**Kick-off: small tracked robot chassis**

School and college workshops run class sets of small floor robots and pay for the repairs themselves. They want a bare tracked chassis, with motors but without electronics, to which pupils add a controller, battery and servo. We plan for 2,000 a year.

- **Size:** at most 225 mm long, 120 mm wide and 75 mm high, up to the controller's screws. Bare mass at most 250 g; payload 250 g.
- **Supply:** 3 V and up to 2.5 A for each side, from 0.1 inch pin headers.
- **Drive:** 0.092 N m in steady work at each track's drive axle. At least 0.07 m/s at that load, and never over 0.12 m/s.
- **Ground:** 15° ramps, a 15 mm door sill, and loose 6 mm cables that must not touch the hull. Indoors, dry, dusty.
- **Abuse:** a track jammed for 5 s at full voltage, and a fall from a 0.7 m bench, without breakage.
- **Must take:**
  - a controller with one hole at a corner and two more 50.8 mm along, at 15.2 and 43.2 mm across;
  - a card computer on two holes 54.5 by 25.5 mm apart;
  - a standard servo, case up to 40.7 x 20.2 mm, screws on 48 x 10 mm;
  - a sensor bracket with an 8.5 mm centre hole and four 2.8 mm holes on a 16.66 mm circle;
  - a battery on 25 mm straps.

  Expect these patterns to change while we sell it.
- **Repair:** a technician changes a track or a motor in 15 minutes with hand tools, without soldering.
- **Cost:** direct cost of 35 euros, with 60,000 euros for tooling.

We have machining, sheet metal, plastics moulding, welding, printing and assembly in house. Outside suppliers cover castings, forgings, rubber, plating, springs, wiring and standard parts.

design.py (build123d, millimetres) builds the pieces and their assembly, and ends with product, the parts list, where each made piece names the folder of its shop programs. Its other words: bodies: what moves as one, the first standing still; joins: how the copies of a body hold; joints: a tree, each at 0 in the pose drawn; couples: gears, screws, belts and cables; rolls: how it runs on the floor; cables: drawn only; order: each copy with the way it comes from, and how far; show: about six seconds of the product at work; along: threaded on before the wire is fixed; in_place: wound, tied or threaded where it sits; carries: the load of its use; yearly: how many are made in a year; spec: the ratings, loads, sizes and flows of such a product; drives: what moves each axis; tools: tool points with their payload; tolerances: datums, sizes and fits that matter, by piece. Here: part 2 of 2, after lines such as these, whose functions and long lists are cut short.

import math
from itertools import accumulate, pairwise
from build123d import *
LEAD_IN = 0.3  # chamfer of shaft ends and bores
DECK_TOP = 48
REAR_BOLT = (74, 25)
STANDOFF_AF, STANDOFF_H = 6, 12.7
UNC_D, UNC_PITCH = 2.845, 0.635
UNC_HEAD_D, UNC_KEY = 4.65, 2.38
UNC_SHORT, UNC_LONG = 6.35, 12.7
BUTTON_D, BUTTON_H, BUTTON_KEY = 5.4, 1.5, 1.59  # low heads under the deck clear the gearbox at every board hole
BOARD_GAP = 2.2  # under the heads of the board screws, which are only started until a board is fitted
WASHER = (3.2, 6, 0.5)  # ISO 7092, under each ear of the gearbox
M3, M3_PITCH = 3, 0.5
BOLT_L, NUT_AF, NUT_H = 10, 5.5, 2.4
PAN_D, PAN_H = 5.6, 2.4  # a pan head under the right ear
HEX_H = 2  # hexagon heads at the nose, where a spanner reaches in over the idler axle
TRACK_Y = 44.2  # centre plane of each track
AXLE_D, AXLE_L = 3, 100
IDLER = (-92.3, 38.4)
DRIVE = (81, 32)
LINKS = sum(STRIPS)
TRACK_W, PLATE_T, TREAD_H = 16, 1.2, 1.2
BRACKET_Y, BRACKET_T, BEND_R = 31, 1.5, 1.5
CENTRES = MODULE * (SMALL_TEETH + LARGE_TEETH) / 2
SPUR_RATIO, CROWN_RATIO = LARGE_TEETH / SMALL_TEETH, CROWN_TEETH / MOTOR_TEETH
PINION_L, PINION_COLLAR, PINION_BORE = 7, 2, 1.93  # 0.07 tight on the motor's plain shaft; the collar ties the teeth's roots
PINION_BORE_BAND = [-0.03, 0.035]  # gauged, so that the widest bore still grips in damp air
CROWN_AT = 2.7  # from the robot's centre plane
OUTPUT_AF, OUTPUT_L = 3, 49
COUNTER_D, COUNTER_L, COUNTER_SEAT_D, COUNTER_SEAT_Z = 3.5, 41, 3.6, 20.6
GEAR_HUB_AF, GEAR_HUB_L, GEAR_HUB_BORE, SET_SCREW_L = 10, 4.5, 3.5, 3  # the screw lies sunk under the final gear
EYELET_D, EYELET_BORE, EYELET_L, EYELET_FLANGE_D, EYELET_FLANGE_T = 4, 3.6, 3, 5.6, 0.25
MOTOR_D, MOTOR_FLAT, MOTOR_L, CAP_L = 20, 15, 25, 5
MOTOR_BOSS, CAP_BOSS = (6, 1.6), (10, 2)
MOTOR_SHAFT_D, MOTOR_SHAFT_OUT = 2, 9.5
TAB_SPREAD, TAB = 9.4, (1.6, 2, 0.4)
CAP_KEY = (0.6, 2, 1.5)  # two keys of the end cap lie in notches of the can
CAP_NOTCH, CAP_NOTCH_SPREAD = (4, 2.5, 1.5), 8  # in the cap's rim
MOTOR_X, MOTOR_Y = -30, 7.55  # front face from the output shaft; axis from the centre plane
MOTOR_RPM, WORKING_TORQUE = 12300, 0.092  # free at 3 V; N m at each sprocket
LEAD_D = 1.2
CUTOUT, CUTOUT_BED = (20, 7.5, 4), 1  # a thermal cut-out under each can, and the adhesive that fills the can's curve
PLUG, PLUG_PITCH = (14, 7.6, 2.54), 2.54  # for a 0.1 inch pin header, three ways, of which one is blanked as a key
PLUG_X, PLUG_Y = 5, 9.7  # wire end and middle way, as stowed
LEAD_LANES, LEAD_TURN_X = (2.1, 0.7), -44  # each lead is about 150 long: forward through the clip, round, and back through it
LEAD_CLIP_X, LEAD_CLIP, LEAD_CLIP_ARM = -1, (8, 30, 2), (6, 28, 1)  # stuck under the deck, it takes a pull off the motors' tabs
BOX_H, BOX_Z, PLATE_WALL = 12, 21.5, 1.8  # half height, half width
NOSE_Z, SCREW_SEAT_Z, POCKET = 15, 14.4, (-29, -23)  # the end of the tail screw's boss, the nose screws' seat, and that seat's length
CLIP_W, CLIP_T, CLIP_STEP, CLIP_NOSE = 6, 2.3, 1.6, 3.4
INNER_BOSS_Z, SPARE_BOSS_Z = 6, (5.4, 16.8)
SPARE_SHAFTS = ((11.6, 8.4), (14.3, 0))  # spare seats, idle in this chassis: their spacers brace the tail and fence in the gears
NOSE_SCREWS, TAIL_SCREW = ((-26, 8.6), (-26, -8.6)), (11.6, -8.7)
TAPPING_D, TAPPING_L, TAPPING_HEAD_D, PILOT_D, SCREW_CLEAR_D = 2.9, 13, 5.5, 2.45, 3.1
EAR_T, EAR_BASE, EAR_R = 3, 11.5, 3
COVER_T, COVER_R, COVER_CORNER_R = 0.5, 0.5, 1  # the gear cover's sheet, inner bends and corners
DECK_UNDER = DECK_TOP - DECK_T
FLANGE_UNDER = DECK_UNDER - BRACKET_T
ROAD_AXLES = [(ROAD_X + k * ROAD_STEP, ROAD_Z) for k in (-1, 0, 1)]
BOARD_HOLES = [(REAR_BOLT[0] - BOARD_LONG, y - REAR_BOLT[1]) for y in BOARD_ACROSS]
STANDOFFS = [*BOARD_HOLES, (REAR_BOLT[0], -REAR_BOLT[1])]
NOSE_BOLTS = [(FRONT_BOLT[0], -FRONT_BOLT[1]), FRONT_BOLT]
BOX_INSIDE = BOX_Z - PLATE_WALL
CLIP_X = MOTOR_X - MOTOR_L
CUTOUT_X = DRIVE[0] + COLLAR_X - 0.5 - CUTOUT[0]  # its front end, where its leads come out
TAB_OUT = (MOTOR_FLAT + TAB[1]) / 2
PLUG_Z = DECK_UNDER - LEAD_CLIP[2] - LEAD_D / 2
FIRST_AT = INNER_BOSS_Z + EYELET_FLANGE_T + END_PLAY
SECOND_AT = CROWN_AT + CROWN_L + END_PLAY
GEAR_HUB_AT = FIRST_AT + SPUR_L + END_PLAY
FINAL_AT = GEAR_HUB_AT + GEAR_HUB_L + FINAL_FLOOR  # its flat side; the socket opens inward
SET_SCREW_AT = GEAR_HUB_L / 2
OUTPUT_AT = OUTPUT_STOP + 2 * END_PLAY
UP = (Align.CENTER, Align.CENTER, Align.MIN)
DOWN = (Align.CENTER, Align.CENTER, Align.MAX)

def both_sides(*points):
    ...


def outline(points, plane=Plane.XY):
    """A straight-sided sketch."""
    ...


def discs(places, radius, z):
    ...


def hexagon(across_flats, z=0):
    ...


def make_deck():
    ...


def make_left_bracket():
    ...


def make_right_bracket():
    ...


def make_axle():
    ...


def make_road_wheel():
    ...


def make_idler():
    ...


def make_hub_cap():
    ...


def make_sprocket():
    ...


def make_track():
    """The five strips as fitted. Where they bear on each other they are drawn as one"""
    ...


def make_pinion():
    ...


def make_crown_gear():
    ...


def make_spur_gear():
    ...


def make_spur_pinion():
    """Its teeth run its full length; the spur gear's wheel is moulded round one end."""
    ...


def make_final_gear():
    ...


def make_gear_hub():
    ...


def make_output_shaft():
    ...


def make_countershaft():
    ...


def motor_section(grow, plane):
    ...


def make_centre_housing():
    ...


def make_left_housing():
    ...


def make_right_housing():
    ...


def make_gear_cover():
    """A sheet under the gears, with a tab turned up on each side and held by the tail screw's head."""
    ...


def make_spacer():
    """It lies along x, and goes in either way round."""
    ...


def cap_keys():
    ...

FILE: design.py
def make_motor_can():
    with BuildPart() as can:
        extrude(motor_section(0, Plane.XY), CAP_L - MOTOR_L)
        fillet(can.edges().group_by(Axis.Z)[-1], 0.6)
        Cylinder(MOTOR_BOSS[0] / 2, MOTOR_BOSS[1], align=UP)
        with Locations((0, 0, CAP_L - MOTOR_L)):
            add(cap_keys(), mode=Mode.SUBTRACT)
        Hole(MOTOR_SHAFT_D / 2 + 0.02)
    return can.part


def make_motor_cap():
    with BuildPart() as cap:
        extrude(motor_section(0, Plane.XY), -CAP_L)
        extrude(discs([(0, 0)], CAP_BOSS[0] / 2, -CAP_L), -CAP_BOSS[1])
        add(cap_keys())
        with Locations((0, 0, -CAP_L)):
            with GridLocations(MOTOR_D, CAP_NOTCH_SPREAD, 2, 2):
                Box(*CAP_NOTCH, align=UP, mode=Mode.SUBTRACT)
        Hole(MOTOR_SHAFT_D / 2 + 0.02)
    return cap.part


def make_motor_tab():
    with BuildPart() as tab:
        Box(*TAB)
    return tab.part


def make_motor_armature():
    with BuildPart() as armature:
        extrude(discs([(0, 0)], MOTOR_SHAFT_D / 2, MOTOR_SHAFT_OUT), -MOTOR_SHAFT_OUT - MOTOR_L - CAP_BOSS[1] - 0.5)
        chamfer(armature.edges().filter_by(GeomType.CIRCLE), LEAD_IN)
    return armature.part


def make_thermal_cutout():
    """It hangs under a motor's can, from its front end; a groove in its bed clears the end cap's key."""
    length, width, height = CUTOUT
    with BuildPart() as cutout:
        with Locations((0, 0, CUTOUT_BED)):
            Box(length, width, height + CUTOUT_BED, align=(Align.MIN, Align.CENTER, Align.MAX))
        with Locations((0, 0, MOTOR_D / 2)):
            Cylinder(MOTOR_D / 2, 3 * length, rotation=(0, 90, 0), mode=Mode.SUBTRACT)
        Box(3 * length, CAP_KEY[1] + 0.4, 0.2, mode=Mode.SUBTRACT)
    return cutout.part


def make_power_plug():
    length = PLUG[0]
    with BuildPart() as plug:
        Box(*PLUG, align=(Align.MIN, Align.CENTER, Align.CENTER))
        with BuildSketch(Plane.YZ.offset(length)):
            with Locations((0, 0), (PLUG_PITCH, 0)):
                Rectangle(0.9, 0.9)
        extrude(amount=-length / 2, mode=Mode.SUBTRACT)
    return plug.part


def make_lead_clip():
    """It hangs from its adhesive face and opens to one side."""
    arm_l, arm_w, arm_t = LEAD_CLIP_ARM
    with BuildPart() as clip:
        Box(*LEAD_CLIP, align=DOWN)
        with Locations((0, 0, -LEAD_CLIP[2])):
            Box(arm_l, arm_w, LEAD_D + arm_t, align=DOWN)
            with Locations((0, arm_t, 0)):
                Box(arm_l, arm_w, LEAD_D, align=DOWN, mode=Mode.SUBTRACT)
        with Locations((0, (arm_w - arm_t) / 2, -LEAD_CLIP[2] - LEAD_D)):
            Box(arm_l, arm_t, LEAD_D / 2, align=UP)
    return clip.part


def make_eyelet():
    with BuildPart() as eyelet:
        Cylinder(EYELET_FLANGE_D / 2, EYELET_FLANGE_T, align=UP)
        Cylinder(EYELET_D / 2, EYELET_L, align=DOWN)
        Hole(EYELET_BORE / 2)
        fillet(eyelet.edges().group_by(Axis.Z)[-1].sort_by(SortBy.RADIUS)[0], LEAD_IN)
    return eyelet.part


def pan_screw(diameter, length, head_d, point):
    with BuildPart() as screw:
        Cylinder(head_d / 2, PAN_H, align=UP)
        fillet(screw.edges().sort_by(Axis.Z)[-1], 1.3)
        revolve(outline([(0, 0), (diameter / 2, 0), (diameter / 2, point[1] - length), (point[0] / 2, -length), (0, -length)], Plane.XZ), Axis.Z)
        with BuildSketch(Plane.XY.offset(PAN_H)):  # cross recess
            Rectangle(3, 0.7)
            Rectangle(0.7, 3)
        extrude(amount=-1.5, mode=Mode.SUBTRACT)
    return screw.part


def make_frame_screw():
    return pan_screw(M3, BOLT_L, PAN_D, (2.3, 0.35))


def make_housing_screw():
    return pan_screw(TAPPING_D, TAPPING_L, TAPPING_HEAD_D, (0.6, 2.3))


def chamfered_hexagon(height, bore):
    face, corner = NUT_AF / 2, NUT_AF / 2 + 0.6
    with BuildPart() as body:
        extrude(hexagon(NUT_AF), height)
        revolve(outline([(bore / 2, 0), (face, 0), (corner, 0.45), (corner, height - 0.45), (face, height), (bore / 2, height)], Plane.XZ),
                Axis.Z, mode=Mode.INTERSECT)
    return body.part


def make_nut():
    return chamfered_hexagon(NUT_H, M3)


def make_nose_bolt():
    with BuildPart() as bolt:
        add(chamfered_hexagon(HEX_H, 0))
        Cylinder(M3 / 2, BOLT_L, align=DOWN)
        chamfer(bolt.edges().sort_by(Axis.Z)[0], 0.35)
    return bolt.part


def make_standoff():
    with BuildPart() as standoff:
        extrude(hexagon(STANDOFF_AF), STANDOFF_H)
        Hole(UNC_D / 2)  # 4-40 UNC
    return standoff.part


def make_washer():
    with BuildPart() as washer:
        Cylinder(WASHER[1] / 2, WASHER[2], align=UP)
        Hole(WASHER[0] / 2)
    return washer.part


def socket_screw(length):
    with BuildPart() as screw:
        Cylinder(UNC_HEAD_D / 2, UNC_D, align=UP)
        Cylinder(UNC_D / 2, length, align=DOWN)
        chamfer(screw.edges().group_by(Axis.Z)[0] + screw.edges().group_by(Axis.Z)[-1], LEAD_IN)
        extrude(hexagon(UNC_KEY, UNC_D), -1.5, mode=Mode.SUBTRACT)
    return screw.part


def make_standoff_screw():
    return socket_screw(UNC_SHORT)


def make_deck_screw():
    with BuildPart() as screw:
        Cylinder(BUTTON_D / 2, BUTTON_H, align=UP)
        fillet(screw.edges().sort_by(Axis.Z)[-1], BUTTON_H - LEAD_IN)
        Cylinder(UNC_D / 2, UNC_SHORT, align=DOWN)
        chamfer(screw.edges().sort_by(Axis.Z)[0], LEAD_IN)
        extrude(hexagon(BUTTON_KEY, BUTTON_H), -1.1, mode=Mode.SUBTRACT)
    return screw.part


def make_ear_screw():
    return socket_screw(UNC_LONG)


def make_set_screw():
    with BuildPart() as screw:
        Cylinder(M3 / 2, SET_SCREW_L, align=DOWN)
        chamfer(screw.edges().sort_by(Axis.Z)[0], 0.35)
        extrude(hexagon(1.5), -1.2, mode=Mode.SUBTRACT)
    return screw.part


# ---------------------------------------------------------------- assembly

LEFT, RIGHT = -1, 1
SIDES = (LEFT, RIGHT)


def across(x, z, side, out):
    """A place on a transverse axis, out from the centre plane, with its z pointing outward."""
    return Location((x, side * out, z), (-90 * side, 0, 0))


def in_box(x, up, side, out):
    return across(DRIVE[0] + x, DRIVE[1] + up, side, out)


def upright(side):
    """Turns a right-hand piece's y upward, as on the left."""
    return Rot(0, 0, 90 + 90 * side)


def at_motor(side, along=0):
    """On a motor's axis, from its front face; the tabs face outward."""
    return Plane((DRIVE[0] + MOTOR_X + along, side * MOTOR_Y, DRIVE[1]), (0, 0, -side), (1, 0, 0)).location


FLIP = Rot(180, 0, 0)

if __name__ == "__main__":
    standoff, axle, road_wheel, idler = make_standoff(), make_axle(), make_road_wheel(), make_idler()
    sprocket, track, spacer, eyelet = make_sprocket(), make_track(), make_spacer(), make_eyelet()
    pinion, crown_gear, spur_gear, final_gear = make_pinion(), make_crown_gear(), make_spur_gear(), make_final_gear()
    gear_hub, output_shaft, set_screw = make_gear_hub(), make_output_shaft(), make_set_screw()
    can, cap, tab, armature = make_motor_can(), make_motor_cap(), make_motor_tab(), make_motor_armature()
    nose_bolt, nut, housing_screw, standoff_screw = make_nose_bolt(), make_nut(), make_housing_screw(), make_standoff_screw()
    hub_cap, deck_screw, washer, plug = make_hub_cap(), make_deck_screw(), make_washer(), make_power_plug()
    spur_pinion, thermal_cutout = make_spur_pinion(), make_thermal_cutout()
    assembly = Compound(children=[
        Pos(0, 0, DECK_UNDER) * make_deck(),  # Deck-1
        Pos(0, -BRACKET_Y, DECK_UNDER) * make_left_bracket(),  # Left bracket-1
        Pos(0, BRACKET_Y, DECK_UNDER) * make_right_bracket(),  # Right bracket-1
        *[Pos(x, y, FLANGE_UNDER) * FLIP * nose_bolt for x, y in NOSE_BOLTS],  # Nose bolt
        Pos(*REAR_BOLT, FLANGE_UNDER - EAR_T - WASHER[2]) * FLIP * make_frame_screw(),  # Frame screw-1
        *[Pos(x, y, DECK_TOP) * nut for x, y in (*NOSE_BOLTS, REAR_BOLT)],  # Nut
        *[Pos(x, y, DECK_TOP) * standoff for x, y in STANDOFFS],  # Standoff
        *[Pos(x, y, DECK_UNDER) * FLIP * deck_screw for x, y in BOARD_HOLES],  # Deck screw
        *[Pos(x, y, DECK_TOP + STANDOFF_H + BOARD_GAP) * standoff_screw for x, y in STANDOFFS],  # Standoff screw
        *[Pos(x, y, FLANGE_UNDER - EAR_T) * FLIP * washer for x, y in both_sides(REAR_BOLT)],  # Washer
        Pos(*STANDOFFS[2], FLANGE_UNDER - EAR_T - WASHER[2]) * FLIP * make_ear_screw(),  # Ear screw-1
        *[across(x, z, LEFT, -AXLE_L / 2) * axle for x, z in (*ROAD_AXLES, IDLER)],  # Axle
        *[across(x, z, side, TRACK_Y) * road_wheel for x, z in ROAD_AXLES for side in SIDES],  # Road wheel
        *[across(*IDLER, side, TRACK_Y) * idler for side in SIDES],  # Idler
        *[across(x, z, side, TRACK_Y) * hub_cap for x, z in (*ROAD_AXLES, IDLER) for side in SIDES],  # Hub cap
        *[across(*DRIVE, side, TRACK_Y) * sprocket for side in SIDES],  # Sprocket
        *[across(0, 0, LEFT, -side * TRACK_Y) * track for side in SIDES],  # Track
        in_box(0, 0, LEFT, 0) * make_centre_housing(),  # Centre housing-1
        in_box(0, 0, LEFT, 0) * make_left_housing(),  # Left housing-1
        in_box(0, 0, RIGHT, 0) * make_right_housing(),  # Right housing-1
        in_box(0, 0, LEFT, 0) * make_gear_cover(),  # Gear cover-1
        *[in_box(*at, side, SPARE_BOSS_Z[0] if at in SPARE_SHAFTS else INNER_BOSS_Z) * eyelet for side in SIDES for at in ((0, 0), *SPARE_SHAFTS)],  # Eyelet
        *[in_box(*at, side, SPARE_BOSS_Z[1] if at in SPARE_SHAFTS else BOX_INSIDE) * FLIP * eyelet for side in SIDES for at in ((0, 0), *SPARE_SHAFTS)],  # Eyelet
        *[in_box(*at, side, sum(SPARE_BOSS_Z) / 2) * Rot(0, 90, 0) * spacer for side in SIDES for at in SPARE_SHAFTS],  # Spacer
        *[in_box(*at, side, SCREW_SEAT_Z if at in NOSE_SCREWS else BOX_Z + COVER_T) * housing_screw for side in SIDES for at in (*NOSE_SCREWS, TAIL_SCREW)],  # Housing screw
        in_box(-CENTRES, 0, LEFT, -COUNTER_L / 2) * make_countershaft(),  # Countershaft-1
        *[in_box(-CENTRES, 0, side, CROWN_AT) * crown_gear for side in SIDES],  # Crown gear
        *[in_box(x, 0, side, out) * spur_gear for side in SIDES for x, out in ((0, FIRST_AT), (-CENTRES, SECOND_AT))],  # Spur gear
        *[in_box(x, 0, side, out) * spur_pinion for side in SIDES for x, out in ((0, FIRST_AT), (-CENTRES, SECOND_AT))],  # Spur pinion
        *[in_box(0, 0, side, FINAL_AT) * FLIP * final_gear for side in SIDES],  # Final gear
        *[in_box(0, 0, side, GEAR_HUB_AT) * upright(side) * gear_hub for side in SIDES],  # Gear hub
        *[Pos(DRIVE[0], side * (GEAR_HUB_AT + SET_SCREW_AT), DRIVE[1] + OUTPUT_AF / 2 + SET_SCREW_L) * set_screw for side in SIDES],  # Set screw
        *[in_box(0, 0, side, OUTPUT_AT) * output_shaft for side in SIDES],  # Output shaft
        *[at_motor(side) * can for side in SIDES],  # Motor can
        *[at_motor(side, CAP_L - MOTOR_L) * cap for side in SIDES],  # Motor cap
        *[at_motor(side, CAP_L / 2 - MOTOR_L) * Pos(k * TAB_SPREAD / 2, TAB_OUT) * tab for side in SIDES for k in (-1, 1)],  # Motor tab
        *[at_motor(side) * armature for side in SIDES],  # Motor armature
        *[Pos(CUTOUT_X, side * MOTOR_Y, DRIVE[1] - MOTOR_D / 2) * thermal_cutout for side in SIDES],  # Thermal cutout
        *[at_motor(side, MOTOR_SHAFT_OUT - PINION_L) * pinion for side in SIDES],  # Pinion
        *[Pos(PLUG_X, side * PLUG_Y, PLUG_Z) * Rot(90 - 90 * side, 0, 0) * plug for side in SIDES],  # Power plug
        Pos(LEAD_CLIP_X, 0, DECK_UNDER) * make_lead_clip(),  # Lead clip-1
    ])

ORANGE, YELLOW, GREY = "#f5740f plastic", "#d9ac1e plastic", "#55595c plastic"
MOTOR = f"FA-130 brushed DC motor 3 V, {MOTOR_RPM} rpm, 2.1 A stalled"
TRANSVERSE = [0, -1, 0]  # a positive turn drives forward
NAMES = {LEFT: "left", RIGHT: "right"}
OUTPUT_RPM = MOTOR_RPM / (CROWN_RATIO * SPUR_RATIO ** 3)


def made(folder, material, finish):
    return {"folder": folder, "material": material, "finish": finish}


def unc_screw(head, name, length):
    return {"bought": f"{head} head cap screw 4-40 UNC x {name} ASME B18.3", "material": "alloy steel 42CrMo4", "finish": "blackened steel",
            "threads": [{"male": True, "d": UNC_D, "pitch": UNC_PITCH, "from": [0, 0, 0], "to": [0, 0, -length]}]}


def copies(name, *numbers):
    return [f"{name}-{number}" for number in numbers]


def hinge(name, x, y, z, axis=TRANSVERSE):
    return {"name": name, "type": "hinge", "on": "frame", "moves": name, "at": [x, y, z], "axis": axis}


def put(names, way=None, travel=20):
    return {"put": names if isinstance(names, list) else [names], **({"from": way, "travel": travel} if way else {})}


FREE_WHEELS = {"front road wheel": ROAD_AXLES[0], "middle road wheel": ROAD_AXLES[1], "rear road wheel": ROAD_AXLES[2], "idler": IDLER}
WHEELS = {LEFT: [*copies("Road wheel", 1, 3, 5), "Idler-1"], RIGHT: [*copies("Road wheel", 2, 4, 6), "Idler-2"]}
HUB_CAPS = {LEFT: copies("Hub cap", 1, 3, 5, 7), RIGHT: copies("Hub cap", 2, 4, 6, 8)}
AXLES = copies("Axle", 1, 2, 3, 4)
ABOVE, BELOW, AHEAD, BEHIND = [0, 0, 1], [0, 0, -1], [-1, 0, 0], [1, 0, 0]
bodies, joins, joints, couples, drives, cables = {"frame": ["Deck-1"]}, [["Lead clip-1", "Deck-1", "glue"]], [], [], [], []
gearbox_steps, sub_groups = [put("Centre housing-1"), put("Countershaft-1", [0, LEFT, 0], 30)], []

for n, side in enumerate(SIDES, 1):
    name, out, inward = NAMES[side], [0, side, 0], [0, -side, 0]
    housing, first, second = f"{name.title()} housing-1", f"Spur gear-{2 * n - 1}", f"Spur gear-{2 * n}"
    first_pinion, second_pinion = copies("Spur pinion", 2 * n - 1, 2 * n)
    inner_eyelets, outer_eyelets = copies("Eyelet", *range(3 * n - 2, 3 * n + 1)), copies("Eyelet", *range(3 * n + 4, 3 * n + 7))
    motor_parts = [f"Motor {part}-{n}" for part in ("can", "cap", "armature")] + copies("Motor tab", 2 * n - 1, 2 * n)
    bodies |= {f"{name} drive": [f"{piece}-{n}" for piece in ("Output shaft", "Gear hub", "Set screw", "Final gear", "Sprocket")],
               f"{name} second spur": [second, second_pinion], f"{name} first spur": [first, first_pinion], f"{name} crown": [f"Crown gear-{n}"],
               f"{name} motor": [f"Motor armature-{n}", f"Pinion-{n}"]}
    joins += [[f"Pinion-{n}", f"Motor armature-{n}", "press"], [f"Sprocket-{n}", f"Output shaft-{n}", "press"],
              [f"Final gear-{n}", f"Gear hub-{n}", "press"],
              # Each spur wheel is moulded on its pinion, and its shrinkage grips like a press fit
              [first, first_pinion, "press"], [second, second_pinion, "press"], [f"Thermal cutout-{n}", f"Motor can-{n}", "glue"],
              *([ring, "Centre housing-1", "press"] for ring in inner_eyelets), *([ring, housing, "press"] for ring in outer_eyelets),
              *([hub, rod, "press"] for hub, rod in zip(HUB_CAPS[side], AXLES))]
    joints += [hinge(f"{name} drive", DRIVE[0], side * GEAR_HUB_AT, DRIVE[1]),
               hinge(f"{name} second spur", DRIVE[0] - CENTRES, side * SECOND_AT, DRIVE[1]),
               hinge(f"{name} first spur", DRIVE[0], side * FIRST_AT, DRIVE[1]),
               hinge(f"{name} crown", DRIVE[0] - CENTRES, side * CROWN_AT, DRIVE[1]),
               hinge(f"{name} motor", DRIVE[0] + MOTOR_X, side * MOTOR_Y, DRIVE[1], [1, 0, 0])]
    couples += [{"follows": f"{name} second spur", "drive": f"{name} drive", "ratio": -SPUR_RATIO, "between": [second_pinion, f"Final gear-{n}"]},
                {"follows": f"{name} first spur", "drive": f"{name} second spur", "ratio": -SPUR_RATIO, "between": [first_pinion, second]},
                {"follows": f"{name} crown", "drive": f"{name} first spur", "ratio": -SPUR_RATIO, "between": [f"Crown gear-{n}", first]},
                {"follows": f"{name} motor", "drive": f"{name} crown", "ratio": side * CROWN_RATIO, "between": [f"Pinion-{n}", f"Crown gear-{n}"]}]
    # Peak: 3.5 mN m at stall, less a tenth in each of four stages. Fully laden, the tracks slip on the floor below the rated torque.
    drives.append({"joint": f"{name} drive", "by": [f"Motor can-{n}", f"Motor armature-{n}"], "rated": WORKING_TORQUE, "peak": 0.45, "speed": round(6 * OUTPUT_RPM)})
    # Every wheel turns by itself and follows its own track, so the two sides are free of each other.
    for (place, (x, z)), wheel in zip(FREE_WHEELS.items(), WHEELS[side]):
        bodies[f"{name} {place}"] = [wheel]
        joints.append(hinge(f"{name} {place}", x, side * TRACK_Y, z))
        couples.append({"follows": f"{name} {place}", "drive": f"{name} drive", "between": [wheel, f"Sprocket-{n}"], "belt": f"Track-{n}"})
    tab_x, tab_y, cap_x = DRIVE[0] + CLIP_X + CAP_L / 2, MOTOR_Y + TAB_OUT, DRIVE[0] + CLIP_X
    for up, colour, lane, way in zip((1, -1), ("red", "black"), LEAD_LANES, (PLUG_Y, PLUG_Y + PLUG_PITCH)):
        tab_z, turn_r = DRIVE[1] + up * TAB_SPREAD / 2, (way - lane) / 2
        start = [["frame", [tab_x - TAB[2] / 2, side * tab_y, tab_z], AHEAD],
                 ["frame", [cap_x - CLIP_NOSE, side * tab_y, tab_z], AHEAD]]
        if colour == "black":  # it turns back into the thermal cut-out, and goes on from there
            near, far, cut_z = MOTOR_Y - 2, MOTOR_Y + 2, DRIVE[1] - (MOTOR_D + CUTOUT[2]) / 2
            inset, drop = tab_y - far, tab_z - cut_z
            reach = math.hypot(inset, drop)
            cables.append({"d": LEAD_D, "finish": f"{colour} plastic", "through": [
                *start,
                ["frame", [CUTOUT_X - reach / 2, side * (tab_y + far) / 2, (tab_z + cut_z) / 2], [0, -side * inset / reach, -drop / reach]],
                ["frame", [CUTOUT_X, side * far, cut_z], BEHIND]]})
            start = [["frame", [CUTOUT_X, side * near, cut_z], AHEAD],
                     ["frame", [CUTOUT_X - 5, side * near, cut_z + 6], ABOVE]]
        cables.append({"d": LEAD_D, "finish": f"{colour} plastic", "through": [
            *start,
            ["frame", [PLUG_X + PLUG[0] / 2, side * (lane + 2 * LEAD_D), (tab_z + 3 * PLUG_Z) / 4 - 2], [-1, -side / 2, 0.5]],
            ["frame", [LEAD_CLIP_X + LEAD_CLIP[0] / 2, side * lane, PLUG_Z], AHEAD],
            ["frame", [LEAD_TURN_X, side * lane, PLUG_Z], AHEAD],
            ["frame", [LEAD_TURN_X - turn_r, side * (lane + turn_r), PLUG_Z], out],
            ["frame", [LEAD_TURN_X, side * way, PLUG_Z], BEHIND],
            ["frame", [PLUG_X, side * way, PLUG_Z], BEHIND]]})
    sub_groups += [{"group": f"{name} motor", "steps": [put(motor_parts), put(f"Pinion-{n}", BEHIND), put(f"Thermal cutout-{n}", BELOW)]},
                   {"group": f"{name} first spur", "steps": [put(first_pinion), put(first, inward)]},
                   {"group": f"{name} second spur", "steps": [put(second_pinion), put(second, inward)]},
                   {"group": f"{name} housing", "steps": [put(housing), put(outer_eyelets, inward)]}]
    # The output shaft stands on its stop while the hub's screw is tightened on a flat.
    # The side housing shuts the motor in; with its clip lifted, the motor also snaps out and in from the front
    gearbox_steps += [put(inner_eyelets, out), put(f"Crown gear-{n}", out), put(f"@{name} motor", out),
                      put(f"Output shaft-{n}", out), put(f"@{name} first spur", out, 50), put(f"@{name} second spur", out, 45),
                      put(f"Gear hub-{n}", out, 45), put(f"Set screw-{n}", ABOVE), put(f"Final gear-{n}", out, 45),
                      put(copies("Spacer", 2 * n - 1, 2 * n), out), put(f"@{name} housing", out, 50),
                      put(copies("Housing screw", 3 * n - 2, 3 * n - 1), out)]

# The tail screws go in last, through the gear cover's tabs.
gearbox_steps += [put("Gear cover-1", BELOW, 40), *[put(f"Housing screw-{3 * n}", [0, side, 0]) for n, side in enumerate(SIDES, 1)]]

product = {
    "name": "Tracked rover chassis",
    "yearly": 2000,
    "pieces": {
        "Deck": made("deck", "PC", "#0c0c14 plastic"),
        "Left bracket": made("left_bracket", "aluminium 5052-H32", "aluminium"),
        "Right bracket": made("right_bracket", "aluminium 5052-H32", "aluminium"),
        "Standoff": {"bought": "hexagon standoff 4-40 UNC x 1/2, 6 across flats, tapped through", "material": "aluminium 6061-T6", "finish": "#0b0b10 anodised",
                     "threads": [{"male": False, "d": UNC_D, "pitch": UNC_PITCH, "from": [0, 0, 0], "to": [0, 0, STANDOFF_H]}]},
        "Axle": made("axle", "steel C45", "zinc steel"),
        "Road wheel": made("road_wheel", "ABS", ORANGE),
        "Idler": made("idler", "ABS", ORANGE),
        "Hub cap": made("hub_cap", "ABS", ORANGE),
        "Sprocket": made("sprocket", "acetal (POM)", ORANGE),
        "Centre housing": made("centre_housing", "ABS", GREY),
        "Left housing": made("left_housing", "ABS", GREY),
        "Right housing": made("right_housing", "ABS", GREY),
        "Spacer": made("spacer", "ABS", GREY),
        "Gear cover": made("gear_cover", "aluminium 5052-H32", "aluminium"),
        "Countershaft": made("countershaft", "steel C45", "zinc steel"),
        "Output shaft": made("output_shaft", "steel C45", "zinc steel"),
        "Gear hub": made("gear_hub", "brass C360", "brass"),
        "Pinion": made("pinion", "PA6", "white plastic"),
        "Crown gear": made("crown_gear", "acetal (POM)", YELLOW),
        "Spur gear": made("spur_gear", "acetal (POM)", YELLOW),
        "Spur pinion": made("spur_pinion", "brass C360", "brass"),
        "Final gear": made("final_gear", "acetal (POM)", YELLOW),
        "Track": {"bought": f"hook-together elastomer track of {LINKS} links, {TRACK_W} wide, from a hobby track set (Tamiya 70100)",
                  "material": "TPE", "finish": "#2b2c2f rubber"},
        "Motor can": {"bought": MOTOR, "material": "steel DC01", "finish": "zinc steel", "grams": 15.6},
        "Motor cap": {"bought": MOTOR, "material": "PA6", "finish": "#ddd6a0 plastic", "grams": 1.5},
        "Motor tab": {"bought": MOTOR, "material": "phosphor bronze", "finish": "copper"},
        "Motor armature": {"bought": MOTOR, "material": "steel C45", "finish": "steel", "grams": 0.9},
        "Power plug": {"bought": "2.54 mm crimp plug, three ways with one blanked as a key, 3 A, DC supply from the controller", "material": "PA6", "finish": "white plastic"},
        "Eyelet": {"bought": "flanged brass eyelet 4 x 0.2 x 3", "material": "brass C260", "finish": "brass"},
        "Thermal cutout": {"bought": "bimetal thermal cut-out, normally closed, opens at 60 C, 5 A, at most 0.05 ohm, 20 x 7.5 x 4",
                           "material": "steel DC01", "finish": "steel", "grams": 1.5},
        "Lead clip": {"bought": "self-adhesive nylon flat cable clip 8 x 30", "material": "PA6", "finish": "black plastic"},
        "Nose bolt": {"bought": "ISO4017 M3x10"},
        "Frame screw": {"bought": "ISO7045 M3x10"},
        "Washer": {"bought": "small plain washer ISO 7092, 3.2 x 6 x 0.5", "material": "steel DC01", "finish": "zinc steel"},
        "Nut": {"bought": "ISO4032 M3"},
        "Standoff screw": unc_screw("socket", "1/4", UNC_SHORT),
        "Deck screw": unc_screw("button", "1/4", UNC_SHORT),
        "Ear screw": unc_screw("socket", "1/2", UNC_LONG),
        "Housing screw": {"bought": "TAPPING 2.9x13"},
        "Set screw": {"bought": "ISO4026 M3x3"},
    },
    "bodies": bodies,
    "joins": joins,
    "joints": joints,
    "couples": couples,
    "drives": drives,
    "tolerances": {"Pinion": {"features": [{"at": [PINION_BORE / 2, 0, PINION_L / 2], "size": PINION_BORE_BAND}]}},
    "rolls": {"along": AHEAD, "wheels": [[f"left {place}", wheel] for place, wheel in zip(FREE_WHEELS, WHEELS[LEFT][:3])], "driven_by": "left front road wheel"},
    # One rail: 3 V DC from the buyer's controller, which sits on the standoffs and is no part of the kit; its battery switch is the stop.
    # Left motor: H-bridge channel A, by a red and a black 24 AWG lead and Power plug-1; 0.15 A running free, 2.1 A stalled.
    # Right motor: H-bridge channel B, by Power plug-2, the same. There is no brake, encoder, sensor or fan.
    # Each black lead runs through the thermal cut-out on its motor's can.
    # The leads are drawn stowed. Their ends come out of the clip and go up through the cable slot, plugs first, and reach 100 beyond it.
    "cables": cables,
    "tools": [{"on": "Deck-1", "at": [0, 0, DECK_TOP], "payload_kg": 0.25}],
    "carries": [{"on": ["Deck-1"], "newtons": 2.5}],
    # Teeth, shafts and axles are greased. The frame's screws are plain and dry: 0.12 N m gives 200 N, or 14 MPa on the deck and the ears,
    # where a jammed track asks nearly 180 N of each ear. The brackets are held to their width of 62 at the axles while these screws are tightened.
    "order": [
        *sub_groups,
        {"group": "gearbox", "steps": gearbox_steps},
        {"group": "ear screw", "steps": [put("Ear screw-1"), put("Washer-1", ABOVE)]},
        {"group": "frame screw", "steps": [put("Frame screw-1"), put("Washer-2", ABOVE)]},
        *[{"group": f"{place} axle", "steps": [put(rod), put(hub, [0, LEFT, 0]), put(wheel, [0, RIGHT, 0], AXLE_L)]}
          for place, rod, hub, wheel in zip(FREE_WHEELS, AXLES, HUB_CAPS[LEFT], WHEELS[LEFT])],
        put("Deck-1"),
        put(copies("Standoff", 1, 2), ABOVE),
        put(copies("Deck screw", 1, 2), BELOW),
        put(["Left bracket-1", "Right bracket-1"], BELOW),
        put(copies("Nose bolt", 1, 2), BELOW, 50),
        put(copies("Nut", 1, 2), ABOVE),
        put("@gearbox", BEHIND, 90),
        put("Standoff-3", ABOVE),
        put(["@frame screw", "@ear screw"], BELOW, 40),
        put("Nut-3", ABOVE),
        put(["Lead clip-1", *copies("Power plug", 1, 2)], BELOW, 45),
        *[put(f"@{place} axle", [0, LEFT, 0], 90) for place in FREE_WHEELS],
        put(WHEELS[RIGHT], [0, RIGHT, 0], 25),
        put(HUB_CAPS[RIGHT], [0, RIGHT, 0]),
        *[put(f"Sprocket-{n}", [0, side, 0], 25) for n, side in enumerate(SIDES, 1)],
        {"put": copies("Track", 1, 2), "in_place": "wound"},  # its strips are hooked together, and the loop is stretched over the wheels
        put(copies("Standoff screw", 1, 2, 3), ABOVE),
    ],
    "show": [{"move": {"left drive": 720, "right drive": 720}, "seconds": 2}, {"move": {"right drive": 1080}, "seconds": 1},
             {"move": {"right drive": 720}, "seconds": 1}, {"move": {"left drive": 0, "right drive": 0}, "seconds": 2}],
    "spec": {"grams": 233, "size": [201, 105, 66], "volts": 3,
             "loads": [{"joint": f"{name} drive", "newton_metres": WORKING_TORQUE} for name in NAMES.values()]},
}
